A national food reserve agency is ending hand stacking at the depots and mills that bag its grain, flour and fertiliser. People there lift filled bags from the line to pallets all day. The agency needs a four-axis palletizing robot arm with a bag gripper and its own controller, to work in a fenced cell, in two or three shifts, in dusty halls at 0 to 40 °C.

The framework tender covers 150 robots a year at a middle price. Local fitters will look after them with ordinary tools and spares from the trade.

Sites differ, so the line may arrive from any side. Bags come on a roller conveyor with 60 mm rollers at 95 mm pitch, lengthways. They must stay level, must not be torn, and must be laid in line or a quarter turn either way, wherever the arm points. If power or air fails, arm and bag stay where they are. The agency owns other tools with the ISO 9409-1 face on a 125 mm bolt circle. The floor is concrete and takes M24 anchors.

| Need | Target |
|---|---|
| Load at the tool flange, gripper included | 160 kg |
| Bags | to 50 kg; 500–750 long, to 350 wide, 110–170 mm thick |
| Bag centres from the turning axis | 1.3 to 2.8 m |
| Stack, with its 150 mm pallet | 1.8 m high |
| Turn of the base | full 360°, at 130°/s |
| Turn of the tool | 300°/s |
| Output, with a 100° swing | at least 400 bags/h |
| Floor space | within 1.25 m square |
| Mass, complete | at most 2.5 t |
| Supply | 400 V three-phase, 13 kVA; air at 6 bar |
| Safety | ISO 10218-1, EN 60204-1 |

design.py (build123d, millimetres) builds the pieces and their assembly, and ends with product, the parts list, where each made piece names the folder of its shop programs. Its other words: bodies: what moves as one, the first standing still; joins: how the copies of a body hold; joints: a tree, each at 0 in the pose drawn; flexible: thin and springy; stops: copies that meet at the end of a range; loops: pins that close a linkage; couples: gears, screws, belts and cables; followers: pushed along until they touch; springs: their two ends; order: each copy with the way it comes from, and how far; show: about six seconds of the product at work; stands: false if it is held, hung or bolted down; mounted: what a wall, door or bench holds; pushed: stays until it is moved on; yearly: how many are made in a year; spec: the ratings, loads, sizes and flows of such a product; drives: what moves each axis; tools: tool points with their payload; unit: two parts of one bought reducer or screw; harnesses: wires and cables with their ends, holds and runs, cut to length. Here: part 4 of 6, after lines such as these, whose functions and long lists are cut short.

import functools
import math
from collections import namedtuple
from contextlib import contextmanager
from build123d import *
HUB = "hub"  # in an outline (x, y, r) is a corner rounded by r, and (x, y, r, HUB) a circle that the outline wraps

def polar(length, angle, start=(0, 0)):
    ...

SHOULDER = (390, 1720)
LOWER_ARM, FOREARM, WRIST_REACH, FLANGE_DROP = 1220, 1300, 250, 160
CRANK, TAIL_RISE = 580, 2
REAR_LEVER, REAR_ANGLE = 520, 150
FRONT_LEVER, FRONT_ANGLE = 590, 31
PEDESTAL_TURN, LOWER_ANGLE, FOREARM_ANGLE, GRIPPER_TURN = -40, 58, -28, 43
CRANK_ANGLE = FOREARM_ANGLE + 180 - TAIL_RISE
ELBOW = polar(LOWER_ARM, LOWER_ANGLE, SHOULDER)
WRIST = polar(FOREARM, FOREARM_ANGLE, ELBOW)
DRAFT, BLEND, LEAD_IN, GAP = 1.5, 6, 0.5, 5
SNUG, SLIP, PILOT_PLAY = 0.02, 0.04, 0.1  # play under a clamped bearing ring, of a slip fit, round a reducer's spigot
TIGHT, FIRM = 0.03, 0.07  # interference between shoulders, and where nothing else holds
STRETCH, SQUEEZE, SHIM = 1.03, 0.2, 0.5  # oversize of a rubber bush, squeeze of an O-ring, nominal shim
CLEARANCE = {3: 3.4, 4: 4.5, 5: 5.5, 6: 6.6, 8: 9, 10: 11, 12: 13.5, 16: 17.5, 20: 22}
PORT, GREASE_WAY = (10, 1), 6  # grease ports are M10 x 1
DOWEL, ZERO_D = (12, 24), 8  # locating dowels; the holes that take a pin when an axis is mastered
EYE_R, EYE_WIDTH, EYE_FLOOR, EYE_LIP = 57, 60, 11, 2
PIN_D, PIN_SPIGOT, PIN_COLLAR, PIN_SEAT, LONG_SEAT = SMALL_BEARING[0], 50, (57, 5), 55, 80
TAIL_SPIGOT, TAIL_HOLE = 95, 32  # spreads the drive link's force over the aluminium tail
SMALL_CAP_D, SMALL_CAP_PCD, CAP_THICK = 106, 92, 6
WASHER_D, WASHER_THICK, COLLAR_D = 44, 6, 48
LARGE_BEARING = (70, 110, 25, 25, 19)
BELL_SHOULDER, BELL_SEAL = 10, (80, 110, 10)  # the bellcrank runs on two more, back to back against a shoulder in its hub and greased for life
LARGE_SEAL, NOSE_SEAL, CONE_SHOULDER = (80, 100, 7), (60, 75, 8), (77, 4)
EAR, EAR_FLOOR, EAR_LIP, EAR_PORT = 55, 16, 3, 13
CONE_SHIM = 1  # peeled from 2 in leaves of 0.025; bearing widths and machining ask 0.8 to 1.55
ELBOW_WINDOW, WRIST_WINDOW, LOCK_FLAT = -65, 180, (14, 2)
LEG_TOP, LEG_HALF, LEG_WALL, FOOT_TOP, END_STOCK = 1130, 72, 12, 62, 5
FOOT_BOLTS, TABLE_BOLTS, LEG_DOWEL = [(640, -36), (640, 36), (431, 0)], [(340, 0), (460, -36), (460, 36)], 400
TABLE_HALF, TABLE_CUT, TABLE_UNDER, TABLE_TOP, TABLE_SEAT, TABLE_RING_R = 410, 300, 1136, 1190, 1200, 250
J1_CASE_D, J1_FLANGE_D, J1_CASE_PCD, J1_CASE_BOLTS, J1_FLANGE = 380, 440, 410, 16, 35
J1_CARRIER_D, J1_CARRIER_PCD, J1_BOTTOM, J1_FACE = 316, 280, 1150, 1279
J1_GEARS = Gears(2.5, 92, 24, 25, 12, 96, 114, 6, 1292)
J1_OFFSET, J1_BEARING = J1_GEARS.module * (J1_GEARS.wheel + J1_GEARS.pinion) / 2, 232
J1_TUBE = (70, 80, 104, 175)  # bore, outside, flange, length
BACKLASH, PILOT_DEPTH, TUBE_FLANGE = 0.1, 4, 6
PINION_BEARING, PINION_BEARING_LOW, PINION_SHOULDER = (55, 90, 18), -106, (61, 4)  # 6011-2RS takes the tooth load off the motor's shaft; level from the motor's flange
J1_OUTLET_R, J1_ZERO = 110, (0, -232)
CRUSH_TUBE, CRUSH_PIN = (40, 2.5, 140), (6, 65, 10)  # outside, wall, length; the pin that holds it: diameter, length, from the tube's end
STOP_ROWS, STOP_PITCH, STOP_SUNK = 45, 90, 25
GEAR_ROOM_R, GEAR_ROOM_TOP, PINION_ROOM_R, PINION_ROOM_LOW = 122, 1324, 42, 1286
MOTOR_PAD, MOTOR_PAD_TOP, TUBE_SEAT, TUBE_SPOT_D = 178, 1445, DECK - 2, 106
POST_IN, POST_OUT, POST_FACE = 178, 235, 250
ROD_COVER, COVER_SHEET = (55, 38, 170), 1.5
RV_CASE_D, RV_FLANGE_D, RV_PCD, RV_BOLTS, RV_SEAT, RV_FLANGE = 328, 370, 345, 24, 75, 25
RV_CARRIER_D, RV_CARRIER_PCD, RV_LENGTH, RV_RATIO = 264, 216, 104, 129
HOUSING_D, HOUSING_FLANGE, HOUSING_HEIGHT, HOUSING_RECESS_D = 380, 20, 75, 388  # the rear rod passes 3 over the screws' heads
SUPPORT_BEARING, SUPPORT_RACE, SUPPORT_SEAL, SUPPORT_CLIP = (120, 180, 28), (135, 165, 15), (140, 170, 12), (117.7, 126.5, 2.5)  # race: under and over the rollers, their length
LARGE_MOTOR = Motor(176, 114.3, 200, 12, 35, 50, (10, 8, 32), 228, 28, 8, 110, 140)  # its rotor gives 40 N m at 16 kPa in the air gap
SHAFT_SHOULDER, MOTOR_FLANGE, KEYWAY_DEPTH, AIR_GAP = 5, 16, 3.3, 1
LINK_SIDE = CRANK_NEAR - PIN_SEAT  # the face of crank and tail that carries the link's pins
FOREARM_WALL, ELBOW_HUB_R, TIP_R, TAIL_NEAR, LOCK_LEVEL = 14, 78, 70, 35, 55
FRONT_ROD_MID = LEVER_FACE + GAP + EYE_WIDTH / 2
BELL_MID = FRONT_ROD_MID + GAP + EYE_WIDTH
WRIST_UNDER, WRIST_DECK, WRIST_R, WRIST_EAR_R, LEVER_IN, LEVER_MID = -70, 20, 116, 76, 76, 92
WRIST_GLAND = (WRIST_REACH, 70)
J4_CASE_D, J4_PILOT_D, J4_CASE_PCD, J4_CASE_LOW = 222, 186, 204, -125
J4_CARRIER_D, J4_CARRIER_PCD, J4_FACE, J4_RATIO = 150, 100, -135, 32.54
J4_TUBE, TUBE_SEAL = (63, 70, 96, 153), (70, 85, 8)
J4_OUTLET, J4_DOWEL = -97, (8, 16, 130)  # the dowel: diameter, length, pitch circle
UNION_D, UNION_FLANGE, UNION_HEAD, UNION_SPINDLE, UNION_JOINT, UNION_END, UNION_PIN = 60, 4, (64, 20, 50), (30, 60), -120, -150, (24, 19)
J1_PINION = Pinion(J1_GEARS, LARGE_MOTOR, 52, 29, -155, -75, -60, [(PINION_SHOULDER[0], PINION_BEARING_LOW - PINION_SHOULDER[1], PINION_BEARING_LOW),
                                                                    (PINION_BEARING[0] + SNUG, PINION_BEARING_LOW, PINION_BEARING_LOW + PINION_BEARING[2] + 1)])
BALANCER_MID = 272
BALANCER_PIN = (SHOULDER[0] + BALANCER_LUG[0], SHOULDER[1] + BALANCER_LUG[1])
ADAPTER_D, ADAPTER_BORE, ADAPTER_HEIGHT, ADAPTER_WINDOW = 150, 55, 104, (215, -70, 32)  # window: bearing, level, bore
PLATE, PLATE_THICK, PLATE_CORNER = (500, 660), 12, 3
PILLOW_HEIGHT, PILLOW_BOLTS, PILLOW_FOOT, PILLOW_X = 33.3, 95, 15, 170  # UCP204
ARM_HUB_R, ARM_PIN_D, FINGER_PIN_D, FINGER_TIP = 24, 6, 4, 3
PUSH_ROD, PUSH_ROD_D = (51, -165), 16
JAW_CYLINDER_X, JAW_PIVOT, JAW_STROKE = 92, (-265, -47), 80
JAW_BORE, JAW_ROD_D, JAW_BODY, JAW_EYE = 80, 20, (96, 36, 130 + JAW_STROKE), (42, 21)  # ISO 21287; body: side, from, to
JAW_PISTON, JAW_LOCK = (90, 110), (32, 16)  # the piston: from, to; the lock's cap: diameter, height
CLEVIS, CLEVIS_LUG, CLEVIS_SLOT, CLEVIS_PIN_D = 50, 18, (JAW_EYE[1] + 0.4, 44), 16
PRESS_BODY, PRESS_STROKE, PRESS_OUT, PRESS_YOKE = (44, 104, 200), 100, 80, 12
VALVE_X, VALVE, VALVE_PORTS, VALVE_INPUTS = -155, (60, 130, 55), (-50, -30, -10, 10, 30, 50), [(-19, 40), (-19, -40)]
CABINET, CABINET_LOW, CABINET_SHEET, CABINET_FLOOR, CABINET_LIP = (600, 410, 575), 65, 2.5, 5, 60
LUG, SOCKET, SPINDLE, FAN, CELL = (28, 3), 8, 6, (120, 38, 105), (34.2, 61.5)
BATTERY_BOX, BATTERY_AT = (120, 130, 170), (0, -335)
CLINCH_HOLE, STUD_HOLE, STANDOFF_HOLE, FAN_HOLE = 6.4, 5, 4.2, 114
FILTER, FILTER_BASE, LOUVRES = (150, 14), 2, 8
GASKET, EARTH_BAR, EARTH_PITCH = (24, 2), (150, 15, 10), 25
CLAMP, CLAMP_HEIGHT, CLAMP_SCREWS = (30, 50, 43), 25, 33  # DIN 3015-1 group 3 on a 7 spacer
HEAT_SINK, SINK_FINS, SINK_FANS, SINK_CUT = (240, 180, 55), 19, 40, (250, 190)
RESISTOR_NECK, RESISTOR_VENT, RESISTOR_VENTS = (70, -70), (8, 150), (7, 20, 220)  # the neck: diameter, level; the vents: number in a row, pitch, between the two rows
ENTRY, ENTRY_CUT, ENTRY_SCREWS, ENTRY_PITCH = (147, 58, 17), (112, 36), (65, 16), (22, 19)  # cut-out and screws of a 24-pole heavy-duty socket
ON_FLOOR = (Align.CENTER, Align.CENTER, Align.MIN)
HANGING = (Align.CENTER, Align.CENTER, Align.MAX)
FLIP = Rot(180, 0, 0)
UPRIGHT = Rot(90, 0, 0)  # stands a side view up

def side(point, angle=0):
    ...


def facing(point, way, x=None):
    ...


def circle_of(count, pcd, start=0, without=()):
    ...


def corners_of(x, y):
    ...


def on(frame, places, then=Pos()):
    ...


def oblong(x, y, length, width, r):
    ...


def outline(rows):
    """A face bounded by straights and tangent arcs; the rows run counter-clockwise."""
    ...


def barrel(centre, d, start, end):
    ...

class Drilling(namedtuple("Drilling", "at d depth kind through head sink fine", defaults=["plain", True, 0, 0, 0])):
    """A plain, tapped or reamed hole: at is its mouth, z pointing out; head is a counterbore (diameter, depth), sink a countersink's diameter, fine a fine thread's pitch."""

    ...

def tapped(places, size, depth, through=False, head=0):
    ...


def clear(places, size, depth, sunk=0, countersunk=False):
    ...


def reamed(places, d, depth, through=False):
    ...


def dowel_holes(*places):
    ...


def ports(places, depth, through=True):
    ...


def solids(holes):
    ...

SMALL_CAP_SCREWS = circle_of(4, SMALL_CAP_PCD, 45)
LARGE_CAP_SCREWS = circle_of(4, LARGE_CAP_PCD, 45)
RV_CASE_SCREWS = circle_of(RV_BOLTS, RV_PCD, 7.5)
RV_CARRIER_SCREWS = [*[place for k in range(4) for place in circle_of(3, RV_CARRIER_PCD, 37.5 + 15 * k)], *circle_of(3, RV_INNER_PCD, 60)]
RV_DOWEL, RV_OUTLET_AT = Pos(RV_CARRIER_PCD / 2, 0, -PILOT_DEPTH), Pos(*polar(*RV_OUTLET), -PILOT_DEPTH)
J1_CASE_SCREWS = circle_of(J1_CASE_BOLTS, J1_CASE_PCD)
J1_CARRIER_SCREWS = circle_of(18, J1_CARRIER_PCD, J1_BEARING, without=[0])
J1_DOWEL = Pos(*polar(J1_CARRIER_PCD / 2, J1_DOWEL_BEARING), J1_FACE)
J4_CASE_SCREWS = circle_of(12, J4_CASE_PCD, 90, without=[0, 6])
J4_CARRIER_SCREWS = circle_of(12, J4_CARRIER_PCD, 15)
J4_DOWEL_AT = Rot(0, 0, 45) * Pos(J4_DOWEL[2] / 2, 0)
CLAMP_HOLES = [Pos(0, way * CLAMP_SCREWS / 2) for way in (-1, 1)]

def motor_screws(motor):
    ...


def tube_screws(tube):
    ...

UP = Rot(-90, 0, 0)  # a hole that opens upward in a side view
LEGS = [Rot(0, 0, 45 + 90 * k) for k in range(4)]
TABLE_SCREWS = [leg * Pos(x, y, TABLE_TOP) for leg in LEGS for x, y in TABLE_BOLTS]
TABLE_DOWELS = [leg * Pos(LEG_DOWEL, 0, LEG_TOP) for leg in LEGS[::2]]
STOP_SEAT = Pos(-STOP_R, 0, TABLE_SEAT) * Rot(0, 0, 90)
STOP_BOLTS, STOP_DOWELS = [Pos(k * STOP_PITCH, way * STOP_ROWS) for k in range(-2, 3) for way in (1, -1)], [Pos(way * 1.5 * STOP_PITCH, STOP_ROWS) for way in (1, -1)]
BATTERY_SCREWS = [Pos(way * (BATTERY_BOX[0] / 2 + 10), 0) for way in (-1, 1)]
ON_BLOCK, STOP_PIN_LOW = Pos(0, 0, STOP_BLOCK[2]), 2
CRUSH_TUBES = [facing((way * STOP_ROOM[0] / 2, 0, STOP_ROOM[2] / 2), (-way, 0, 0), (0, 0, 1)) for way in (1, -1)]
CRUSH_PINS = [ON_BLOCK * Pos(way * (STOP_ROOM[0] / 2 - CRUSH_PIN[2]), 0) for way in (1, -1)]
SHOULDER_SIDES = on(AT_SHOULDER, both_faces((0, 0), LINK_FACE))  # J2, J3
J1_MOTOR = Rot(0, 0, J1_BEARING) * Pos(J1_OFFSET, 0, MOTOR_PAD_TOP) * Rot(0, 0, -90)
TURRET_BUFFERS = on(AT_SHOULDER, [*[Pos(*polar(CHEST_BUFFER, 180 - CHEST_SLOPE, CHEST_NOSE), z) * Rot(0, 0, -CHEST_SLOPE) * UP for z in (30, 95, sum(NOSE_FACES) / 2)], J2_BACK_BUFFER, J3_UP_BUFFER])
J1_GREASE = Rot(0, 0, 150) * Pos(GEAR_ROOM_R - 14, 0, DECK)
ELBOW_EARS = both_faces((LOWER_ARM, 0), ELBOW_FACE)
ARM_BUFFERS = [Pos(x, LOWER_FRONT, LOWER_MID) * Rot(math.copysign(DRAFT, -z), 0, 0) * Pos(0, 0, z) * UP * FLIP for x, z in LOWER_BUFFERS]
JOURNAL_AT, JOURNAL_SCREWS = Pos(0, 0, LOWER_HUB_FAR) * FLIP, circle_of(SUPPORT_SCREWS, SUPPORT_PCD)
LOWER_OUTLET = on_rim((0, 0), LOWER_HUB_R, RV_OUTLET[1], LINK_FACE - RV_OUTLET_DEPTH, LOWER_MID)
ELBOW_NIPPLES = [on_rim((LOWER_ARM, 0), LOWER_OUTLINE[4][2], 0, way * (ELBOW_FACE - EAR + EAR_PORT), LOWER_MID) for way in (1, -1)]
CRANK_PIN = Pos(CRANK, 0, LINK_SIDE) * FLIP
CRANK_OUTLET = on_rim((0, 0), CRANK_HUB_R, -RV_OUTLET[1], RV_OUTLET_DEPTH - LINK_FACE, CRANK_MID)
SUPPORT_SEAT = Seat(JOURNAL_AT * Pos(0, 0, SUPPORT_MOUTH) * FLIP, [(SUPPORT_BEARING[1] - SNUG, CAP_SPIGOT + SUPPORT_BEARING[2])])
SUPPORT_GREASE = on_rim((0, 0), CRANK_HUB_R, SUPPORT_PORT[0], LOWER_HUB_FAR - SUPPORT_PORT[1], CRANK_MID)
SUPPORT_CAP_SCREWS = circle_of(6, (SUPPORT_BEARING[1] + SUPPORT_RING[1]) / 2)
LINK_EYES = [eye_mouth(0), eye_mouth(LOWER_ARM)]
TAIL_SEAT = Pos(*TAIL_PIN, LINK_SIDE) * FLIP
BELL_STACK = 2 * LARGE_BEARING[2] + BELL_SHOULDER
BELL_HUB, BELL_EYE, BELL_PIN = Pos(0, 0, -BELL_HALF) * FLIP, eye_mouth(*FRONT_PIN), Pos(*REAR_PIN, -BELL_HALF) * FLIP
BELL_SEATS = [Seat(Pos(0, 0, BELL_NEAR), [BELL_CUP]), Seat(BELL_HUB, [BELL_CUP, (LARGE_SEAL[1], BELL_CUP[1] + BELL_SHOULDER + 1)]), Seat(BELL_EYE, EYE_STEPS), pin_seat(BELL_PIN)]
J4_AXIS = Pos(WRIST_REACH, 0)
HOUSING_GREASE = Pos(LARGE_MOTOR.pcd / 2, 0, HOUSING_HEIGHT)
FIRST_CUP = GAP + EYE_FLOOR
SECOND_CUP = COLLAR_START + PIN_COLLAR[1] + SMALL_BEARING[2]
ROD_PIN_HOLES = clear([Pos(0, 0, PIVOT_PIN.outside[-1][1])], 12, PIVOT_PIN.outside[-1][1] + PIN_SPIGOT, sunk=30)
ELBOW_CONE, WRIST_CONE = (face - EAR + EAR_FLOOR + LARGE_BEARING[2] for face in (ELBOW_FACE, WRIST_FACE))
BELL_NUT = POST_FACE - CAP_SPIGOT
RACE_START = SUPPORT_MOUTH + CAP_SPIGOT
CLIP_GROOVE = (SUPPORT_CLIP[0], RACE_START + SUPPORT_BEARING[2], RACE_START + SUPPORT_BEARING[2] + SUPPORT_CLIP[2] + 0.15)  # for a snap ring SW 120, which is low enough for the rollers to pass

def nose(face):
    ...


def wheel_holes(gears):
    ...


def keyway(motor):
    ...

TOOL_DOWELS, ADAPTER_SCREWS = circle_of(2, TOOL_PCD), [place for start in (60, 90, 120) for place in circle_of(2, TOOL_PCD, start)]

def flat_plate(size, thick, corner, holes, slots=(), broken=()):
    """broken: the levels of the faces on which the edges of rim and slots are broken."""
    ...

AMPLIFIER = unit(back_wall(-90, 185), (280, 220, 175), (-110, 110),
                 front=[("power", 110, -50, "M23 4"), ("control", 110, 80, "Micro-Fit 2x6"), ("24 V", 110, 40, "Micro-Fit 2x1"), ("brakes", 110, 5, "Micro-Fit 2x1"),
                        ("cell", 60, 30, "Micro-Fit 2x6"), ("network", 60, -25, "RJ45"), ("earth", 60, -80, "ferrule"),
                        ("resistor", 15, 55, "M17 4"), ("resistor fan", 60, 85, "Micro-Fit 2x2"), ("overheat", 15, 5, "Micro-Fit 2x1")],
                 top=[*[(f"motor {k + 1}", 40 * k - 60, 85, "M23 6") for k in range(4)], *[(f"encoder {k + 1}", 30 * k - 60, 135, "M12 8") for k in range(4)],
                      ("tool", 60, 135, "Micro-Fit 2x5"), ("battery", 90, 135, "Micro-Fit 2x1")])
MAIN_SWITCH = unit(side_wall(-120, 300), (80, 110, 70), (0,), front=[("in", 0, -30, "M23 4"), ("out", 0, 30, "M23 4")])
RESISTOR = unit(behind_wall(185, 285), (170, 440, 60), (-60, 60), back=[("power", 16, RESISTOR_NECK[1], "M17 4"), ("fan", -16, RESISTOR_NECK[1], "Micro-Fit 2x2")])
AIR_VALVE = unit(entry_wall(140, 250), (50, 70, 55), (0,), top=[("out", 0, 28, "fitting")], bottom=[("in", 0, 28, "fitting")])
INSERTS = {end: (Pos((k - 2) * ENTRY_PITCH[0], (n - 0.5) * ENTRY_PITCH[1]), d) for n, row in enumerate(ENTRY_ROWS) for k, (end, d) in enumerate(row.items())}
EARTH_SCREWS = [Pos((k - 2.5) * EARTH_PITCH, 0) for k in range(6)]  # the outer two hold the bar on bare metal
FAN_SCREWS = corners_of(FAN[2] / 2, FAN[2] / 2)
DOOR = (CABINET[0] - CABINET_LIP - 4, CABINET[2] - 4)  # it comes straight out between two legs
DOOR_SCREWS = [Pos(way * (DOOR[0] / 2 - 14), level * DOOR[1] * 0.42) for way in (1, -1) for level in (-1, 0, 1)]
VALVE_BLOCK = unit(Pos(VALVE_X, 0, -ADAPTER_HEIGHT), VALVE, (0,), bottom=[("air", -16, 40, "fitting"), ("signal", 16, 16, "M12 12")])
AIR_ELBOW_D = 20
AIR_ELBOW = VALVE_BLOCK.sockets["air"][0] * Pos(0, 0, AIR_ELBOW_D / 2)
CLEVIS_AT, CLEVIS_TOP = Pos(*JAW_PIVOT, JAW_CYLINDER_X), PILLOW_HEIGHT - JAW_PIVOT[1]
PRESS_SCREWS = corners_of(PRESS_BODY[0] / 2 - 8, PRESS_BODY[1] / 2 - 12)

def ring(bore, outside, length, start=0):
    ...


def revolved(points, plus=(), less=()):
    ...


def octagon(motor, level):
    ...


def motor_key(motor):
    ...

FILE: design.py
def motor_rotor(motor):
    r, start, end = motor.shaft / 2, MOTOR_FLANGE + 20, MOTOR_FLANGE + 12 + motor.stack
    return revolved([(0, -motor.shaft_length), (r, -motor.shaft_length), (r, -SHAFT_SHOULDER), (r + 2.5, -SHAFT_SHOULDER), (r + 2.5, start), (motor.rotor / 2, start), (motor.rotor / 2, end),
                     (r + 2.5, end), (r + 2.5, motor.body - 1), (7.5, motor.body - 1), (7.5, motor.body + 11), (0, motor.body + 11)],
                    less=[motor_key(motor), *solids(tapped([Pos(0, 0, -motor.shaft_length) * FLIP], motor.end_screw, 24))])


def motor_cap(motor):
    with BuildPart() as cap:
        extrude(octagon(motor, motor.body), motor.cap - 5, taper=4)
        fillet(cap.edges().group_by(Axis.Z)[-1], 7)
        add(barrel((0, 0), motor.side / 2, motor.body, motor.body + motor.cap))
        add(barrel((0, 0), motor.side - 24, motor.body, motor.body + motor.cap - 9), mode=Mode.SUBTRACT)
    return cap.part


# ======== Bought: cycloidal reducers; their teeth and pins are left off
class ORing(namedtuple("ORing", "d z cord way")):
    """An O-ring in a reducer's groove: it seals on the circle (d, z), and the groove goes in along way = (outward, upward)."""

    def centre(self):
        sunk = (1 - SQUEEZE) * self.cord / 2
        return self.d / 2 + self.way[0] * sunk, self.z + self.way[1] * sunk

    def groove(self):
        (r, z), (across, high) = self.centre(), [self.cord * (1 - SQUEEZE if way else 1.4) for way in self.way]
        return ring(2 * r - across, 2 * r + across, high, z - high / 2)

    def part(self):
        with BuildPart() as part, Locations((0, 0, self.centre()[1])):
            Torus(self.centre()[0], self.cord / 2)
        return part.part


O_RINGS = {"Arm reducer case O-ring": ORing(RV_CASE_D, RV_SEAT + RV_FLANGE + 3, 2, (-1, 0)), "Arm reducer face O-ring": ORing(RV_CARRIER_D - 16, -PILOT_DEPTH, 3, (0, 1)),
           "Turret reducer face O-ring": ORing(2 * GEAR_ROOM_R + 11, J1_FACE, 3, (0, -1)), "Turret reducer tube O-ring": ORing(J1_TUBE[1], J1_BOTTOM + 30, 3, (1, 0)),
           "Wrist reducer case O-ring": ORing(J4_PILOT_D, WRIST_UNDER + 3, 2, (-1, 0))}


def grooves(*names):
    return [O_RINGS[f"{name} O-ring"].groove() for name in names]


Reducer = namedtuple("Reducer", "carrier bore seals bearings discs waist")
RV = Reducer(RV_CARRIER_D, 300, [Pos(0, 0, 12)], (25, 84), (42, 84), 244)
RV_J1 = Reducer(J1_CARRIER_D, 352, [Pos(0, 0, 1259) * FLIP, Pos(0, 0, J1_BOTTOM)], (1160, 1230), (1177, 1230), 300)  # open at both ends: a seal in each, its lip toward the grease
RV_J4 = Reducer(J4_CARRIER_D, 172, [Pos(0, 0, -124)], (-113, -79), (-103, -79), 120)
RV_SUNK, J1_SUNK = 20, 19


def waist(r):
    return [(r.carrier / 2, r.discs[0]), (r.waist / 2, r.discs[0]), (r.waist / 2, r.discs[1]), (r.carrier / 2, r.discs[1])]


def main_bearing(r):
    """An angular-contact ring of balls, drawn as a plain ring."""
    return ring(r.carrier + 0.06, r.bore, (r.bore - r.carrier) / 2 - 1)

def cycloid_disc(r):
    with BuildPart() as disc:
        with BuildSketch():
            Circle(r.bore / 2 - 2)
            with PolarLocations(r.bore / 2 + 2, 39):
                Circle(r.bore / 34, mode=Mode.SUBTRACT)
            Circle(r.waist / 2, mode=Mode.SUBTRACT)
        extrude(amount=(r.discs[1] - r.discs[0]) / 2 - 1)
    return disc.part


def make_arm_reducer_case():
    r, rim, top = RV_CASE_D / 2, RV_FLANGE_D / 2, RV_SEAT + RV_FLANGE
    return revolved([(RV.bore / 2, 10), (r, 10), (r, RV_SEAT), (rim, RV_SEAT), (rim, top), (r, top), (r, top + 6), (RV.bore / 2, top + 6)],
                    less=solids(clear(on(Pos(0, 0, top), RV_CASE_SCREWS), 12, RV_FLANGE)) + grooves("Arm reducer case"))


def make_arm_reducer_carrier():
    r, top = RV_CARRIER_D / 2, RV_LENGTH
    gear = revolved([(0, top - 1), (14, top - 1), (14, top + 1.5), (52, top + 1.5), (52, top + 13.5), (30, top + 13.5), (30, top + 11), (14, top + 11), (14, top + 16), (0, top + 16)])
    return revolved([(20, -PILOT_DEPTH), (r, -PILOT_DEPTH), *waist(RV), (r, top), (20, top)], plus=[at * gear for at in circle_of(3, 141)],
                    less=solids([*clear(on(Pos(0, 0, top), RV_CARRIER_SCREWS), 16, top + PILOT_DEPTH, sunk=RV_SUNK), *dowel_holes(RV_DOWEL * FLIP), Drilling(RV_OUTLET_AT * FLIP, GREASE_WAY, top + PILOT_DEPTH)])
                    + grooves("Arm reducer face"))


def make_input_gear():
    return revolved([(4.5, -70), (18, -70), (18, -56), (25, -56), (25, -SHAFT_SHOULDER), (17.5, -SHAFT_SHOULDER), (17.5, -51), (4.5, -51)], less=[keyway(LARGE_MOTOR)])


def make_turret_reducer_case():
    r, rim, top = J1_CASE_D / 2, J1_FLANGE_D / 2, TABLE_SEAT + J1_FLANGE
    return revolved([(RV_J1.bore / 2, J1_BOTTOM), (r, J1_BOTTOM), (r, TABLE_SEAT), (rim, TABLE_SEAT), (rim, top), (r, top), (r, top + 27), (RV_J1.bore / 2, top + 27)],
                    less=solids(clear(on(Pos(0, 0, top), J1_CASE_SCREWS), 12, J1_FLANGE)))


def sleeve_room(d, top, low):
    return [(d / 2 + 0.05, top), (d / 2 + 0.05, low + 10.1), (d / 2 + 5.05, low + 10.1), (d / 2 + 5.05, low - 0.1)]


J1_OUTLET_PORT = ports([Pos(J1_OUTLET_R, 0, J1_BOTTOM) * FLIP], 10, False)


def make_turret_reducer_carrier():
    r, bore = J1_CARRIER_D / 2, J1_TUBE[1] / 2 + 0.1
    return revolved([(bore, J1_BOTTOM), (r, J1_BOTTOM), *waist(RV_J1), (r, J1_FACE), *sleeve_room(104, J1_FACE, TABLE_SEAT), (bore, TABLE_SEAT - 0.1)],
                    less=solids([*clear(on(Pos(0, 0, J1_BOTTOM), J1_CARRIER_SCREWS, FLIP), 12, J1_FACE - J1_BOTTOM, sunk=J1_SUNK), *dowel_holes(J1_DOWEL), *J1_OUTLET_PORT,
                                 Drilling(J1_OUTLET_PORT[0].at, GREASE_WAY, 34), Drilling(facing((r, 0, J1_BOTTOM + 30), (1, 0, 0)), GREASE_WAY - 1, r - J1_OUTLET_R)])
                    + grooves("Turret reducer face", "Turret reducer tube"))


def sleeve_holes(gears):
    return tapped(on(Pos(0, 0, gears.level), circle_of(6, gears.pcd)), gears.screw, 11, through=True)


def input_sleeve(gears, bore, outside, low):
    rim, top = gears.pcd / 2 + 8, gears.level
    return revolved([(bore / 2, low), (outside / 2 + 5, low), (outside / 2 + 5, low + 10), (outside / 2, low + 10), (outside / 2, top - 11), (rim, top - 11), (rim, top), (gears.bore / 2, top), (gears.bore / 2, top + 7), (bore / 2, top + 7)],
                    less=solids(sleeve_holes(gears)))


J4_OUTLET_PORT = ports([facing((0, J4_CASE_D / 2, J4_OUTLET), (0, 1, 0))], (J4_CASE_D - RV_J4.bore) / 2 + 1)


def make_wrist_reducer_case():
    r, pilot = J4_CASE_D / 2, J4_PILOT_D / 2
    return revolved([(RV_J4.bore / 2, J4_CASE_LOW), (r - 2, J4_CASE_LOW), (r, J4_CASE_LOW + 2), (r, WRIST_UNDER), (pilot, WRIST_UNDER), (pilot, WRIST_UNDER + 6), (RV_J4.bore / 2, WRIST_UNDER + 6)],
                    less=solids(clear(on(Pos(0, 0, WRIST_UNDER), J4_CASE_SCREWS), 8, WRIST_UNDER - J4_CASE_LOW) + J4_OUTLET_PORT) + grooves("Wrist reducer case"))


J4_CARRIER_HOLES = tapped(on(Pos(0, 0, J4_FACE), J4_CARRIER_SCREWS, FLIP), 8, 18)


def make_wrist_reducer_carrier():
    r, seal = J4_CARRIER_D / 2, TUBE_SEAL[1] / 2
    return revolved([(seal, J4_FACE), (r, J4_FACE), *waist(RV_J4), (r, -66), *sleeve_room(88, -66, -100), (36, -100.1), (36, J4_FACE + 12), (seal, J4_FACE + 12)],
                    less=solids(J4_CARRIER_HOLES + reamed([Pos(0, 0, J4_FACE) * J4_DOWEL_AT * FLIP], J4_DOWEL[0], J4_DOWEL[1] / 2 + 1)))


# ======== Bought: rotary union with slip ring; levels from the wrist pivot
UNION_SEAT = WRIST_DECK + TUBE_FLANGE
UNION_TOP = UNION_SEAT + UNION_FLANGE
UNION_INLETS = [facing((x, -14 + SOCKET, WRIST_GLAND[1] - 10), (0, 1, 0)) for x in (0, -20)]  # air, signals
UNION_OUTLETS = [Pos(*polar(r, ADAPTER_WINDOW[0] + angle), UNION_END) * FLIP for r, angle in ((0, 0), (14, 90))]


def union_spindle(play=0):
    """Its bearing is drawn as a collar."""
    r, top = UNION_SPINDLE[0] / 2 + play, UNION_JOINT + UNION_SPINDLE[1]
    return [(0, top + play), (r + 6, top + play), (r + 6, top - 10 - play), (r, top - 10 - play), (r, UNION_JOINT + play)]


def make_union_stator():
    r = UNION_D / 2
    head = Solid.make_box(*UNION_HEAD, Plane((-UNION_HEAD[0] / 2, -14 - UNION_HEAD[1], UNION_TOP)))
    return revolved([*union_spindle(0.05), (r, UNION_JOINT + 0.05), (r, UNION_SEAT), (J4_TUBE[2] / 2, UNION_SEAT), (J4_TUBE[2] / 2, UNION_TOP), (0, UNION_TOP)],
                    plus=[head, *[at * barrel((0, 0), 17, -SOCKET, 0) for at in UNION_INLETS]], less=solids(clear(on(Pos(0, 0, UNION_TOP), tube_screws(J4_TUBE)), 5, UNION_FLANGE)))


def make_union_rotor():
    r = UNION_D / 2
    fork = Solid.make_box(r, ARM_PIN_D + 0.2, 16, Plane((UNION_PIN[0] - 1, -ARM_PIN_D / 2 - 0.1, UNION_END)))
    return revolved([*union_spindle(), (r, UNION_JOINT), (r, UNION_END), (0, UNION_END)], less=[fork])


# ======== Bought: the gripper's bearings and cylinders
RAM_LENGTH = math.dist(JAW_PIVOT, PUSH_ROD)
CYLINDER_AT = CLEVIS_AT * Rot(0, 0, math.degrees(math.atan2(PUSH_ROD[1] - JAW_PIVOT[1], PUSH_ROD[0] - JAW_PIVOT[0])))
SWIVEL_D, SWIVEL_HEIGHT = 14, 13  # swivelling push-in elbows
CYLINDER_PORTS = [Pos(x, JAW_BODY[0] / 2 + SWIVEL_HEIGHT) for x in (JAW_BODY[1] + 20, JAW_BODY[2] - 20)]
END_SWITCHES = [facing((x, 0, JAW_BODY[0] / 2 + 2), (-1, 0, 0)) for x in (JAW_PISTON[0], JAW_PISTON[0] + JAW_STROKE)]  # they share one lead
PRESS_PORTS = [Pos(-SWIVEL_D, PRESS_BODY[1] / 2 + SWIVEL_HEIGHT, z) for z in (-166, -186)]  # off the middle, where a driver passes to the adapter's screws
PRESS_RODS = [((0, -38), 12), ((0, 38), 12), ((0, 0), 14)]
PRESS_BODY_HOLES = tapped(PRESS_SCREWS, 6, 14)
YOKE_HOLES = tapped(on(FLIP, PRESS_SCREWS), 5, PRESS_YOKE, through=True)
GRUB_HOLE = tapped([Pos(0, -16, 13) * UP * FLIP], 6, 7, through=True)


def make_pillow_block():
    with BuildPart() as block:
        with Locations((0, PILLOW_HEIGHT - PILLOW_FOOT / 2)):
            Box(127, PILLOW_FOOT, 38)
        fillet(block.edges().filter_by(Axis.Y), 12)
        extrude(outline([(0, 0, 32, HUB), (34, 25, 0), (-34, 25, 0)]), 9, both=True)
        add([barrel((0, 0), 47.06, -20, 20), *solids(clear([Pos(way * PILLOW_BOLTS / 2, PILLOW_HEIGHT) * UP for way in (1, -1)], 10, PILLOW_FOOT))], mode=Mode.SUBTRACT)
    return block.part


def make_pillow_insert():
    return revolved([(10, -12.7), (16, -12.7), (16, -8.5), (23.5, -8.5), (23.5, 8.5), (16, 8.5), (16, 18.3), (10, 18.3)], less=solids(GRUB_HOLE))


def along_x(d, start, end):
    return Solid.make_cylinder(d / 2, end - start, Plane.YZ.offset(start))


def swivels(ports):
    return [at * UP * barrel((0, 0), SWIVEL_D, -SWIVEL_HEIGHT, SWIVEL_D / 2) for at in ports]


def make_jaw_cylinder():
    square, back, front = JAW_BODY
    with BuildPart() as cylinder:
        extrude(outline([(0, 0, JAW_EYE[0] / 2, HUB), (back, -JAW_EYE[0] / 2, 0), (back, JAW_EYE[0] / 2, 0)]), JAW_EYE[1] / 2, both=True)
        with BuildSketch(Plane.YZ.offset(back)):
            RectangleRounded(square, square, 9)
        extrude(amount=front - back)
        add([Pos(back + 20, -square / 2) * UP * barrel((0, 0), JAW_LOCK[0], -JAW_LOCK[1], 0), *swivels(CYLINDER_PORTS), *[at * barrel((0, 0), 6, -25, 0) for at in END_SWITCHES]])
        add([barrel((0, 0), CLEVIS_PIN_D + SLIP, -20, 20), along_x(JAW_BORE, JAW_PISTON[0], JAW_PISTON[1] + JAW_STROKE), along_x(JAW_ROD_D + 0.06, JAW_PISTON[1], front)], mode=Mode.SUBTRACT)
    return cylinder.part


def make_jaw_ram():
    with BuildPart() as ram:
        add([along_x(JAW_BORE - 0.1, *JAW_PISTON), along_x(JAW_ROD_D, JAW_PISTON[1], RAM_LENGTH - 15), barrel((RAM_LENGTH, 0), JAW_EYE[0], -JAW_EYE[1] / 2, JAW_EYE[1] / 2)])
        add(barrel((RAM_LENGTH, 0), PUSH_ROD_D + SLIP, -20, 20), mode=Mode.SUBTRACT)
    return ram.part


def make_press_cylinder():
    with BuildPart() as cylinder:
        Box(*PRESS_BODY, align=HANGING)
        add(swivels(PRESS_PORTS))
        add([*[barrel(centre, d + 0.06, -PRESS_BODY[2], -50) for centre, d in PRESS_RODS], barrel((0, 0), 32, -70 - PRESS_STROKE, -50), *solids(PRESS_BODY_HOLES)], mode=Mode.SUBTRACT)
    return cylinder.part


def make_press_ram():
    top = PRESS_YOKE + PRESS_BODY[2] - 50
    with BuildPart() as ram:
        Box(*PRESS_BODY[:2], PRESS_YOKE, align=ON_FLOOR)
        add([*[barrel(centre, d, PRESS_YOKE, top - 1) for centre, d in PRESS_RODS], barrel((0, 0), 31.9, top - 20, top)])
        add(solids(YOKE_HOLES), mode=Mode.SUBTRACT)
    return ram.part


# ======== Bought: the controller's units
def boxed(u, plus=()):
    with BuildPart() as box:
        Box(*u.size, align=ON_FLOOR)
        Box(u.size[0], u.size[1] + 2 * LUG[0], LUG[1], align=ON_FLOOR)
        add([*[at * Solid.make_box(24, 20, SOCKET, Plane((-12, -10, -SOCKET))) for at, _ in u.sockets.values()], *plus])
        add(solids(clear(on(Pos(0, 0, LUG[1]), u.screws()), 5, LUG[1])), mode=Mode.SUBTRACT)
    return box.part


def make_servo_controller():
    """Its heat sink reaches through the wall, with the fans under the fins; the flange round it has a gasket."""
    with BuildPart() as sink:
        Box(*HEAT_SINK, align=HANGING)
        with Locations((0, SINK_FANS, -SOCKET)), GridLocations(HEAT_SINK[0] / (SINK_FINS + 1), 0, SINK_FINS, 1):
            Box(9, *HEAT_SINK[1:], align=HANGING, mode=Mode.SUBTRACT)
        with Locations(Pos(0, 0, -(HEAT_SINK[2] + SOCKET) / 2) * UP), GridLocations(HEAT_SINK[0] / 4, 0, 4, 1):
            Cylinder(SINK_FANS / 2, HEAT_SINK[1], mode=Mode.SUBTRACT)
    return boxed(AMPLIFIER, [sink.part])


def make_braking_resistor():
    """Its sockets stand on a gasketed neck that reaches through the wall."""
    with BuildPart() as resistor:
        add(boxed(RESISTOR, [barrel((0, RESISTOR_NECK[1]), RESISTOR_NECK[0], -SOCKET, 0)]))
        with BuildSketch(Plane.XY.offset(RESISTOR.size[2])), GridLocations(*RESISTOR_VENTS[1:], RESISTOR_VENTS[0], 2):
            SlotOverall(*RESISTOR_VENT[::-1], rotation=90)
        extrude(amount=-RESISTOR.size[2] / 2, mode=Mode.SUBTRACT)
    return resistor.part


def make_air_valve():
    width, _, depth = AIR_VALVE.size
    knob = [barrel((0, 0), 40, depth, depth + 10), Solid.make_box(10, 40, 26, Plane((-5, -20, depth)))]
    return boxed(AIR_VALVE, [*knob, Pos(0, 0, depth / 2) * along_x(20, width / 2, width / 2 + 35)])  # the last is the silencer


def make_cable_entry():
    top = Pos(0, 0, ENTRY[2])
    return flat_plate(ENTRY[:2], ENTRY[2], 5, [*clear(on(top, corners_of(*ENTRY_SCREWS)), 5, ENTRY[2]), *[Drilling(top * at, d, ENTRY[2]) for at, d in INSERTS.values()]])


def make_valve_block():
    outlets = [barrel(spot, 12, -PLATE_THICK - 4, 0) for spot in [(0, y) for y in VALVE_PORTS] + VALVE_INPUTS]
    return boxed(VALVE_BLOCK, [*outlets, AIR_ELBOW * barrel((0, 0), AIR_ELBOW_D, -AIR_ELBOW_D / 2, AIR_ELBOW_D / 2)])


BATTERY_SOCKET = facing((0, BATTERY_BOX[1] / 2 + SOCKET, -BATTERY_BOX[2] / 2), (0, 1, 0))
CELLS = on(Pos(0, 0, -CELL[1]), corners_of(22, 22))


def make_battery_box():
    with BuildPart() as box:
        Box(*BATTERY_BOX, align=HANGING)
        fillet(box.edges().filter_by(Axis.Z), 6)
        Box(BATTERY_BOX[0] + 40, 60, 4, align=HANGING)
        add(BATTERY_SOCKET * barrel((0, 0), 16, -SOCKET, 0))
        add([*[at * barrel((0, 0), CELL[0], 0, CELL[1]) for at in CELLS], *solids(clear(BATTERY_SCREWS, 6, 4))], mode=Mode.SUBTRACT)
    return box.part


def make_fan():
    with BuildPart() as fan:
        Box(FAN[0], FAN[0], FAN[1], align=ON_FLOOR)
        add([ring(46, FAN_HOLE, FAN[1]), *solids(clear(on(Pos(0, 0, FAN[1]), FAN_SCREWS), 4, FAN[1]))], mode=Mode.SUBTRACT)
        with Locations((0, 0, FAN[1] / 2)), PolarLocations(40, 7):
            Box(38, 22, 2, rotation=(35, 0, 0))
    return fan.part


def make_main_switch():
    return boxed(MAIN_SWITCH, [Solid.make_box(SPINDLE, SPINDLE, 16, Plane((-SPINDLE / 2, -SPINDLE / 2, -16)))])


def make_stop_button():
    return revolved([(0, -45), (11, -45), (11, 0), (15, 0), (15, 14), (20, 16), (20, 24), (14, 30), (0, 30)])


def make_switch_knob():
    with BuildPart() as knob:
        Cylinder(28, 8, align=ON_FLOOR)
        Box(14, 54, 28, align=ON_FLOOR)
        Box(SPINDLE - TIGHT, SPINDLE - TIGHT, 14, align=ON_FLOOR, mode=Mode.SUBTRACT)
    return knob.part


def panel_socket(d, mouth):
    r = mouth / 2
    return revolved([(0, -45), (d / 2, -45), (d / 2, 0), (d / 2 + 4, 0), (d / 2 + 4, 4), (r + 2, 4), (r + 2, 16), (r, 16), (r, 6), (0, 6)])


def make_air_filter():
    """Louvres in front of a filter mat."""
    with BuildPart() as housing:
        extrude(outline(oblong(0, 0, FILTER[0], FILTER[0], 6)), FILTER[1])
        chamfer(housing.edges().group_by(Axis.Z)[-1], 3)
        with Locations((0, 0, FILTER[1])), GridLocations(0, 15, 1, LOUVRES):
            Box(FAN[2] - 15, 7, FILTER[1] + 4, rotation=(30, 0, 0), mode=Mode.SUBTRACT)
        add(barrel((0, 0), FAN_HOLE, 0, 7), mode=Mode.SUBTRACT)
        add(solids([Drilling(at, CLEARANCE[4], FILTER[1], head=(8, FILTER[1] - FILTER_BASE)) for at in on(Pos(0, 0, FILTER[1]), FAN_SCREWS)]), mode=Mode.SUBTRACT)
    return housing.part


def make_door_gasket():
    with BuildPart() as gasket:
        with BuildSketch():
            RectangleRounded(*DOOR, 2 * CABINET_SHEET)
            Rectangle(DOOR[0] - 2 * GASKET[0], DOOR[1] - 2 * GASKET[0], mode=Mode.SUBTRACT)
            with Locations(DOOR_SCREWS):
                Circle(3, mode=Mode.SUBTRACT)
        extrude(amount=GASKET[1])
    return gasket.part


EARTH_BAR_THREADS = tapped(on(Pos(0, 0, EARTH_BAR[2]), EARTH_SCREWS[1:5]), 5, EARTH_BAR[2], through=True)


def make_earth_bar():
    return flat_plate(EARTH_BAR[:2], EARTH_BAR[2], 1, EARTH_BAR_THREADS + clear(on(Pos(0, 0, EARTH_BAR[2]), EARTH_SCREWS[::5]), 5, EARTH_BAR[2]))


# ======== Where every copy goes, in the order of assembly
# Screws, studs and ring nuts on what moves go in with medium thread locker, unless they have a lock nut.
PLACES, BODIES, JOINS, BENCHES = {}, {"pedestal": []}, [], [[]]


def point(at, *offset):
    return [round(v, 3) for v in (at * Pos(*offset)).position]


def toward(at, way=(0, 0, 1)):
    return [round(v, 6) for v in (at * Pos(*way)).position - at.position]


def place(piece, body, at):
    PLACES.setdefault(piece, []).append(at)
    BODIES.setdefault(body, []).append(f"{piece}-{len(PLACES[piece])}")
    return BODIES[body][-1]


def put(names, at, travel, way=(0, 0, 1)):
    BENCHES[-1].append({"put": names, "from": toward(at, way), "travel": travel})


def first_through(frame, *moves, travel=0):
    """The last step's copies reach their straight way by these moves, from outside."""
    step = BENCHES[-1][-1]
    travel = max(step.pop("travel"), travel)
    step["path"] = [[v * travel for v in step.pop("from")], *[toward(frame, move) for move in moves]]


def fit(piece, body, at, travel=80, way=(0, 0, 1), **joins):
    """One copy, brought in from way in its own frame; press="Other-1" joins it."""
    name = place(piece, body, at)
    put([name], at, travel, way)
    JOINS.extend([name, other, kind] for kind, other in joins.items())
    return name


def fit_all(piece, body, places, travel=40, way=(0, 0, 1), **joins):
    names = [place(piece, body, at) for at in places]
    put(names, places[0], travel, way)
    JOINS.extend([name, other, kind] for name in names for kind, other in joins.items())
    return names


def screw(d, length, body, places, lift=0, kind="Screw"):
    fit_all(f"{kind} M{d}x{length}", body, on(Pos(), places, Pos(0, 0, lift)), length + 5)


@contextmanager
def aside(name, at, travel, way=(0, 0, 1)):
    """What is fitted inside is built on a bench, and then brought in as one."""
    BENCHES.append([])
    yield
    steps = BENCHES.pop()
    BENCHES[-1].append({"group": name, "steps": steps})
    put([f"@{name}"], at, travel, way)


DOWN = (0, 0, -1)


def bearing(kind, at, outer, inner, way=(0, 0, 1), travel=70):
    """outer and inner: the body and the copy that each ring is pressed into or onto; None where it slides on and is clamped."""
    rings = [place(f"{kind} {ring_name} ring", body, at) for ring_name, (body, _) in (("outer", outer), ("inner", inner))]
    put(rings, at, travel, way)
    JOINS.extend([name, seat, "press"] for name, (_, seat) in zip(rings, (outer, inner)) if seat)


def cap(piece, body, at, pattern=LARGE_CAP_SCREWS, travel=40):
    fit(piece, body, at, travel)
    screw(5, 16, body, on(at, pattern), CAP_THICK, "Sunk screw")


def fill_eye(mouth, eye, holder, kind="Pivot pin"):
    """Seal, pin with its bearings, preload shim and cap of a small pivot; eye and the pin's holder are each a body and its copy."""
    at = mouth * Pos(0, 0, -GAP - EYE_WIDTH)
    fit("Seal 50", eye[0], at * Pos(0, 0, GAP + EYE_LIP), press=eye[1])
    with aside(f"pin of {eye[0]} and {holder[0]}", at, 170):
        pin = (holder[0], fit(kind, holder[0], at, press=holder[1]))
        bearing("Bearing 32010", at * Pos(0, 0, FIRST_CUP), (eye[0], None), pin, DOWN, 140)
        bearing("Bearing 32010", at * Pos(0, 0, SECOND_CUP) * FLIP, (eye[0], None), pin, DOWN)
    if kind == "Rod pin":
        screw(12, 100, holder[0], [at * ROD_PIN_HOLES[0].at], -ROD_PIN_HOLES[0].head[1])
    fit("Pivot shim", eye[0], at * Pos(0, 0, SECOND_CUP), 20)
    cap("Pivot cap", eye[0], mouth, SMALL_CAP_SCREWS)


def draw_pin(body, seat, length=PIN_SEAT, spigot=PIN_SPIGOT):
    back = seat * Pos(0, 0, -length) * FLIP
    fit("End washer", body, back, 15)
    screw(12, length - spigot + 30, body, [back], WASHER_THICK)


def fill_ear(mouth, fork, nipple):
    fit("Seal 80", fork[0], mouth * Pos(0, 0, EAR_LIP - EAR), press=fork[1])
    fit("Seal sleeve", "forearm", mouth * Pos(0, 0, -EAR - GAP))
    fit("Cone shim", "forearm", mouth * Pos(0, 0, EAR_FLOOR - EAR - CONE_SHIM))
    bearing("Bearing 32014", mouth * Pos(0, 0, EAR_FLOOR - EAR), fork, ("forearm", None))
    fit("Small grease nipple", fork[0], nipple * Pos(0, 0, LEAD_IN), 20)


def sealed_cap(piece, body, at, seal, level, pattern=LARGE_CAP_SCREWS):
    with aside(f"{piece} {len(PLACES.get(piece, [])) + 1} with its seal", at, 40):
        name = fit(piece, body, at)
        fit(f"Seal {seal[0]}", body, at * Pos(0, 0, level), 30, DOWN, press=name)
    screw(5, 16, body, on(at, pattern), CAP_THICK, "Sunk screw")


def hollow_pin(piece, at, window_angle, travel):
    with aside(f"lined {piece}", at, travel, DOWN):
        name = fit(piece, "forearm", at)
        fit("Window liner", "forearm", at * Rot(0, 0, window_angle), 40, (1, 0, 0), press=name)


def dowel(body, at, seat):
    """Half of it stands out of the face at, along z."""
    fit(f"Dowel {DOWEL[0]}x{DOWEL[1]}", body, at * Pos(0, 0, -DOWEL[1] / 2), 30, press=seat)


def buffer(body, at):
    names = [place("Buffer", body, at), place("Buffer stud", body, at)]
    put(names, at, 30)
    JOINS.append([*names, "glue"])  # bonded as sold


def reducer(kind, r, at, fixed, moving, turn, sleeve_place=None):
    """at places the case, turn the carrier in it; a hollow one has an input sleeve: (body, place). Gives the carrier's copy."""
    names = [place(f"{kind} case", fixed, at), place(f"{kind} carrier", moving, at * Rot(0, 0, turn)), *[place(f"{kind} seal", fixed, spot) for spot in on(at, r.seals)],
             *[place(name, fixed if "case" in name else moving, at) for name in O_RINGS if name.startswith(kind)],
             *[place(f"{kind} bearing", fixed, at * Pos(0, 0, z)) for z in r.bearings],
             *[place(f"{kind} disc", moving, at * Pos(0, 0, z) * Rot(0, 0, half_turn)) for z, half_turn in ((r.discs[0], 0), (sum(r.discs) / 2 + 1, 180))]]
    put(names + ([place(f"{kind} sleeve", *sleeve_place)] if sleeve_place else []), at, 150)
    return names[1]


def servo(axis, motor, at, body, gear, gear_turn, gear_seat, screws):
    """A motor with its keyed gear; screws: the lengths of the gear's screw and of the flange's."""
    kind, shaft, rotor = "Large motor" if motor is LARGE_MOTOR else "Small motor", at * Rot(0, 0, gear_turn), f"{axis} rotor"
    with aside(f"{axis} motor", at, 180):
        put([*[place(f"{kind} {part}", body, at) for part in ("case", "stator", "brake", "encoder", "cap")], place(f"{kind} rotor", rotor, shaft)], at, 50)
        fit(f"{kind} O-ring", body, at * Pos(0, 0, 0.8), 60, DOWN)
        fit(f"{kind} key", rotor, shaft, 15, (1, 0, 0))
        with aside(f"{axis} pinion", shaft, 60, DOWN):
            gear_copy = fit(gear, rotor, shaft)
            if axis == "J1":
                bearing("Bearing 6011", shaft * Pos(0, 0, PINION_BEARING_LOW), (body, None), (rotor, gear_copy), travel=120)
        screw(motor.end_screw, screws[0], rotor, [shaft * Pos(0, 0, gear_seat) * FLIP])
    screw(motor.screw, screws[1], body, on(at, motor_screws(motor)), MOTOR_FLANGE)


def clamp(body, at, cover=0):
    """cover: the way along the cable in which a cover reaches from under the clamp's screws."""
    name = fit("Cable clamp", body, at, 130)
    if cover:
        fit("Rod cover", body, at * facing((0, 0, CLAMP[2]), (cover, 0, 0), (0, cover, 0)), 60, (0, 1, 0))
    screw(6, 55, body, on(at, CLAMP_HOLES), CLAMP[2] + abs(cover) * COVER_SHEET)
    return {"by": name, "after": name, "at": point(at, 0, 0, CLAMP_HEIGHT), "along": toward(at, (1, 0, 0))}


def mount(piece, body, frame, u, length=None):
    """A boxed unit, held by screws of that length, or by nuts on studs."""
    fit(piece, body, frame * u.at, 90)
    first_through(frame, (-u.at.position.X / 2, -500, 0))
    fit_all(f"Screw M5x{length}" if length else "Lock nut M5", body, on(frame * u.at, u.screws(), Pos(0, 0, LUG[1])), 20)


def earth_stud(at, sheet):
    """A stud clinched into the sheet, standing out along at, with its nut."""
    name = fit("Clinch stud", "pedestal", at * Pos(0, 0, -CABINET_SHEET), 20, DOWN, press=sheet)
    fit("Lock nut M5", "pedestal", at, 20)
    return name


PEDESTAL = Rot(0, 0, PEDESTAL_TURN)
IN_CABINET = PEDESTAL * Pos(0, 0, CABINET_LOW)
AT_BATTERY = PEDESTAL * Pos(*BATTERY_AT, TABLE_UNDER)
AT_LOWER, AT_CRANK, AT_FOREARM = side(SHOULDER, LOWER_ANGLE), side(SHOULDER, CRANK_ANGLE), side(ELBOW, FOREARM_ANGLE)
AT_LINK = side(polar(CRANK, CRANK_ANGLE, SHOULDER), LOWER_ANGLE) * Pos(0, 0, LINK_SIDE - GAP - EYE_WIDTH / 2)
AT_REAR_ROD = side(polar(REAR_LEVER, REAR_ANGLE, SHOULDER), LOWER_ANGLE) * Pos(0, 0, -POST_FACE - GAP - EYE_WIDTH / 2)
AT_FRONT_ROD = side(polar(FRONT_LEVER, FRONT_ANGLE, ELBOW), FOREARM_ANGLE) * Pos(0, 0, -FRONT_ROD_MID)
AT_BELL = side(ELBOW) * Pos(0, 0, -BELL_MID)
AT_WRIST = Pos(WRIST[0], 0, WRIST[1])
AT_J4 = AT_WRIST * J4_AXIS
AT_ELBOW_SHAFT, AT_WRIST_SHAFT = AT_FOREARM * FLIP, AT_FOREARM * Pos(FOREARM, 0) * FLIP
AT_BALANCER = side(BALANCER_PIN, math.degrees(math.atan2(ELBOW[1] - BALANCER_PIN[1], ELBOW[0] - BALANCER_PIN[0]))) * Pos(0, 0, BALANCER_MID)
ALONG_BALANCER = AT_BALANCER * Rot(0, 90, 0)
HAND = AT_J4 * Pos(0, 0, -FLANGE_DROP) * Rot(0, 0, GRIPPER_TURN)
HOLDS = {}

# Pedestal and J1
fit("Floor plate", "pedestal", PEDESTAL)
for corner in on(PEDESTAL, LEGS):
    fit("Leg", "pedestal", corner * UPRIGHT, way=(0, 1, 0))
    screw(20, 60, "pedestal", [corner * Pos(x, y, FOOT_TOP) for x, y in FOOT_BOLTS])
    first_through(corner, (0, 200, 0))
for spot, leg_copy in zip(on(PEDESTAL, TABLE_DOWELS), ("Leg-1", "Leg-3")):
    dowel("pedestal", spot, leg_copy)
fit("Table", "pedestal", PEDESTAL)
screw(20, 70, "pedestal", on(PEDESTAL, TABLE_SCREWS), -21)
AT_STOP = PEDESTAL * STOP_SEAT
for spot in on(AT_STOP, STOP_DOWELS):
    dowel("pedestal", spot, "Table-1")
with aside("stop slider", AT_STOP, 40):  # greased
    fit("Stop slider", "stop slider", AT_STOP)
    fit("Stop pin", "stop slider", AT_STOP * Pos(0, 0, STOP_PIN_LOW), 60, press="Stop slider-1")
with aside("stop block", AT_STOP, 120):
    fit("Stop block", "pedestal", AT_STOP)
    for seat, spot in zip(on(AT_STOP, CRUSH_TUBES), on(AT_STOP, CRUSH_PINS)):
        tube_copy = fit("Crush tube", "pedestal", seat, 60, (-1, 0, 0))
        JOINS.append([fit("Spring pin 6x65", "pedestal", spot * Pos(0, 0, -CRUSH_PIN[1]), press="Stop block-1"), tube_copy, "press"])
screw(12, 65, "pedestal", on(AT_STOP * ON_BLOCK, STOP_BOLTS), -STOP_SUNK)
reducer("Turret reducer", RV_J1, PEDESTAL, "pedestal", "turret", -PEDESTAL_TURN, ("J1 gear", Rot(0, 0, J1_BEARING)))
screw(12, 55, "pedestal", on(PEDESTAL * Pos(0, 0, TABLE_SEAT), J1_CASE_SCREWS), J1_FLANGE)
AT_J1_GEAR = Rot(0, 0, J1_BEARING) * Pos(0, 0, J1_GEARS.level)
fit("Turret gear", "J1 gear", AT_J1_GEAR)
screw(6, 20, "J1 gear", [AT_J1_GEAR * hole.at for hole in wheel_holes(J1_GEARS)])
dowel("turret", J1_DOWEL, "Turret reducer carrier-1")
fit("Turret", "turret", Pos(), 120)

screw(12, 130, "turret", on(Pos(0, 0, J1_BOTTOM + J1_SUNK), J1_CARRIER_SCREWS, FLIP))
first_through(PEDESTAL, (900, 0, 0), travel=200)
fit("Drain plug", "turret", J1_OUTLET_PORT[0].at, 20)
first_through(PEDESTAL, (900, 0, 0), travel=200)
fit("Turret tube", "turret", Pos(0, 0, TUBE_SEAT), 200)  # its flange lies on anaerobic sealant
screw(5, 12, "turret", on(Pos(0, 0, TUBE_SEAT), tube_screws(J1_TUBE)), TUBE_FLANGE)
fit("Grease nipple", "turret", J1_GREASE, 20)
for spot in TURRET_BUFFERS:
    buffer("turret", spot)

# Shoulder: J2 on the near side, J3 on the far side
# Lower arm and crank are slid together on their roller bearing, and lowered between the cheeks as one; the bearing leaves them free along the axis.
# The J3 reducer is tightened last, with the crank centred by that bearing, so that the play of its pilots takes up what is out of line.
AT_JOURNAL = AT_LOWER * JOURNAL_AT
with aside("lower arm and crank", AT_LOWER, 500, (1, 0, 0)):
    fit("Lower arm", "lower arm", AT_LOWER)
    for spot in on(AT_LOWER, ARM_BUFFERS):
        buffer("lower arm", spot)
    fit("Drain plug", "lower arm", AT_LOWER * LOWER_OUTLET, 20)
    fit("Shoulder journal", "lower arm", AT_JOURNAL)
    screw(10, 30, "lower arm", on(AT_JOURNAL, JOURNAL_SCREWS))
    fit("Shoulder bearing inner ring", "lower arm", AT_JOURNAL * Pos(0, 0, RACE_START), press="Shoulder journal-1")
    fit("Snap ring 120", "lower arm", AT_JOURNAL * Pos(0, 0, CLIP_GROOVE[1]), 30, snap="Shoulder journal-1")
    with aside("crank and link", AT_JOURNAL, 120):
        fit("Crank", "crank", AT_CRANK)
        fit("Drain plug", "crank", AT_CRANK * CRANK_OUTLET, 20)
        fit("Grease nipple", "crank", AT_CRANK * SUPPORT_GREASE * Pos(0, 0, LEAD_IN), 20)
        fit("Shoulder bearing outer ring", "crank", AT_JOURNAL * Pos(0, 0, RACE_START), way=DOWN, press="Crank-1")
        sealed_cap("Shoulder cap", "crank", AT_CRANK * SUPPORT_SEAT.at, SUPPORT_SEAL, -SUPPORT_SEAL[2], SUPPORT_CAP_SCREWS)  # the lip lets spent grease out
        fit("Drive link", "drive link", AT_LINK, 80, DOWN)
        fill_eye(AT_LINK * LINK_EYES[0], ("drive link", "Drive link-1"), ("crank", "Crank-1"))
        draw_pin("crank", AT_CRANK * CRANK_PIN)
for axis, link, shoulder, angle in zip(("J2", "J3"), ("lower arm", "crank"), SHOULDER_SIDES, (LOWER_ANGLE, -CRANK_ANGLE)):
    with aside(f"{axis} reducer", shoulder, 150):
        carrier_copy = reducer("Arm reducer", RV, shoulder, "turret", link, angle)
        dowel(link, shoulder * Rot(0, 0, angle) * RV_DOWEL * FLIP, carrier_copy)
    screw(16, 110, link, on(shoulder * Rot(0, 0, angle), RV_CARRIER_SCREWS), RV_LENGTH - RV_SUNK)
    housing = shoulder * Pos(0, 0, RV_SEAT + RV_FLANGE)
    fit("Motor housing", "turret", housing)
    screw(12, 65, "turret", on(housing, RV_CASE_SCREWS), HOUSING_FLANGE)
    fit("Grease nipple", "turret", housing * HOUSING_GREASE, 20)
    servo(axis, LARGE_MOTOR, housing * Pos(0, 0, HOUSING_HEIGHT) * Rot(0, 0, 180 * (axis == "J3")), "turret", "Input gear", 0, -70, (40, 35))

# Elbow, and the drive loop closed
fit("Forearm", "forearm", AT_FOREARM, 300, (0, 1, 0))
for ear, nipple in zip(on(AT_LOWER, ELBOW_EARS), on(AT_LOWER, ELBOW_NIPPLES)):
    fill_ear(ear, ("lower arm", "Lower arm-1"), nipple)
    sealed_cap("Elbow cap", "lower arm", ear, LARGE_SEAL, -LARGE_SEAL[2])
hollow_pin("Elbow shaft", AT_ELBOW_SHAFT, ELBOW_WINDOW, 450)
fill_eye(AT_LINK * LINK_EYES[1], ("drive link", "Drive link-1"), ("forearm", "Forearm-1"), "Tail pin")
draw_pin("forearm", AT_FOREARM * TAIL_SEAT, TAIL_NEAR - LINK_SIDE, TAIL_SPIGOT)
fit("Bellcrank sleeve", "forearm", AT_ELBOW_SHAFT * Pos(0, 0, ELBOW_CONE), 130)
AT_BELL_SHOULDER = AT_ELBOW_SHAFT * Pos(0, 0, BELL_NUT - BELL_STACK + LARGE_BEARING[2])
with aside("bellcrank with its seal", AT_BELL, 120, DOWN):
    fit("Bellcrank", "bellcrank", AT_BELL)
    bearing("Bearing 32014", AT_BELL_SHOULDER * FLIP, ("bellcrank", "Bellcrank-1"), ("forearm", None))
    fit("Bellcrank seal", "bellcrank", AT_BELL * BELL_SEATS[0].at * FLIP, 30, DOWN, press="Bellcrank-1")
fit("Bellcrank spacer", "forearm", AT_BELL_SHOULDER)
fit("Cone shim", "forearm", AT_BELL_SHOULDER * Pos(0, 0, BELL_SHOULDER - CONE_SHIM))
bearing("Bearing 32014", AT_BELL_SHOULDER * Pos(0, 0, BELL_SHOULDER), ("bellcrank", "Bellcrank-1"), ("forearm", None))
fit("Ring nut", "forearm", AT_ELBOW_SHAFT * Pos(0, 0, BELL_NUT), 40)
sealed_cap("Hub cap", "bellcrank", AT_BELL * BELL_HUB, NOSE_SEAL, 0)
fit("Cable bush", "forearm", AT_ELBOW_SHAFT * Pos(0, 0, nose(POST_FACE)[2]), 20, press="Elbow shaft-1")

# First levelling loop
fit("Rear rod", "rear rod", AT_REAR_ROD, 80, DOWN)
for mouth, holder in zip(on(AT_REAR_ROD, LINK_EYES), (("turret", "Turret-1"), ("bellcrank", "Bellcrank-1"))):
    fill_eye(mouth, ("rear rod", "Rear rod-1"), holder, "Rod pin")
servo("J1", LARGE_MOTOR, J1_MOTOR, "turret", "Turret pinion", 180 / J1_GEARS.pinion - 90, J1_PINION.seat, (45, 35))
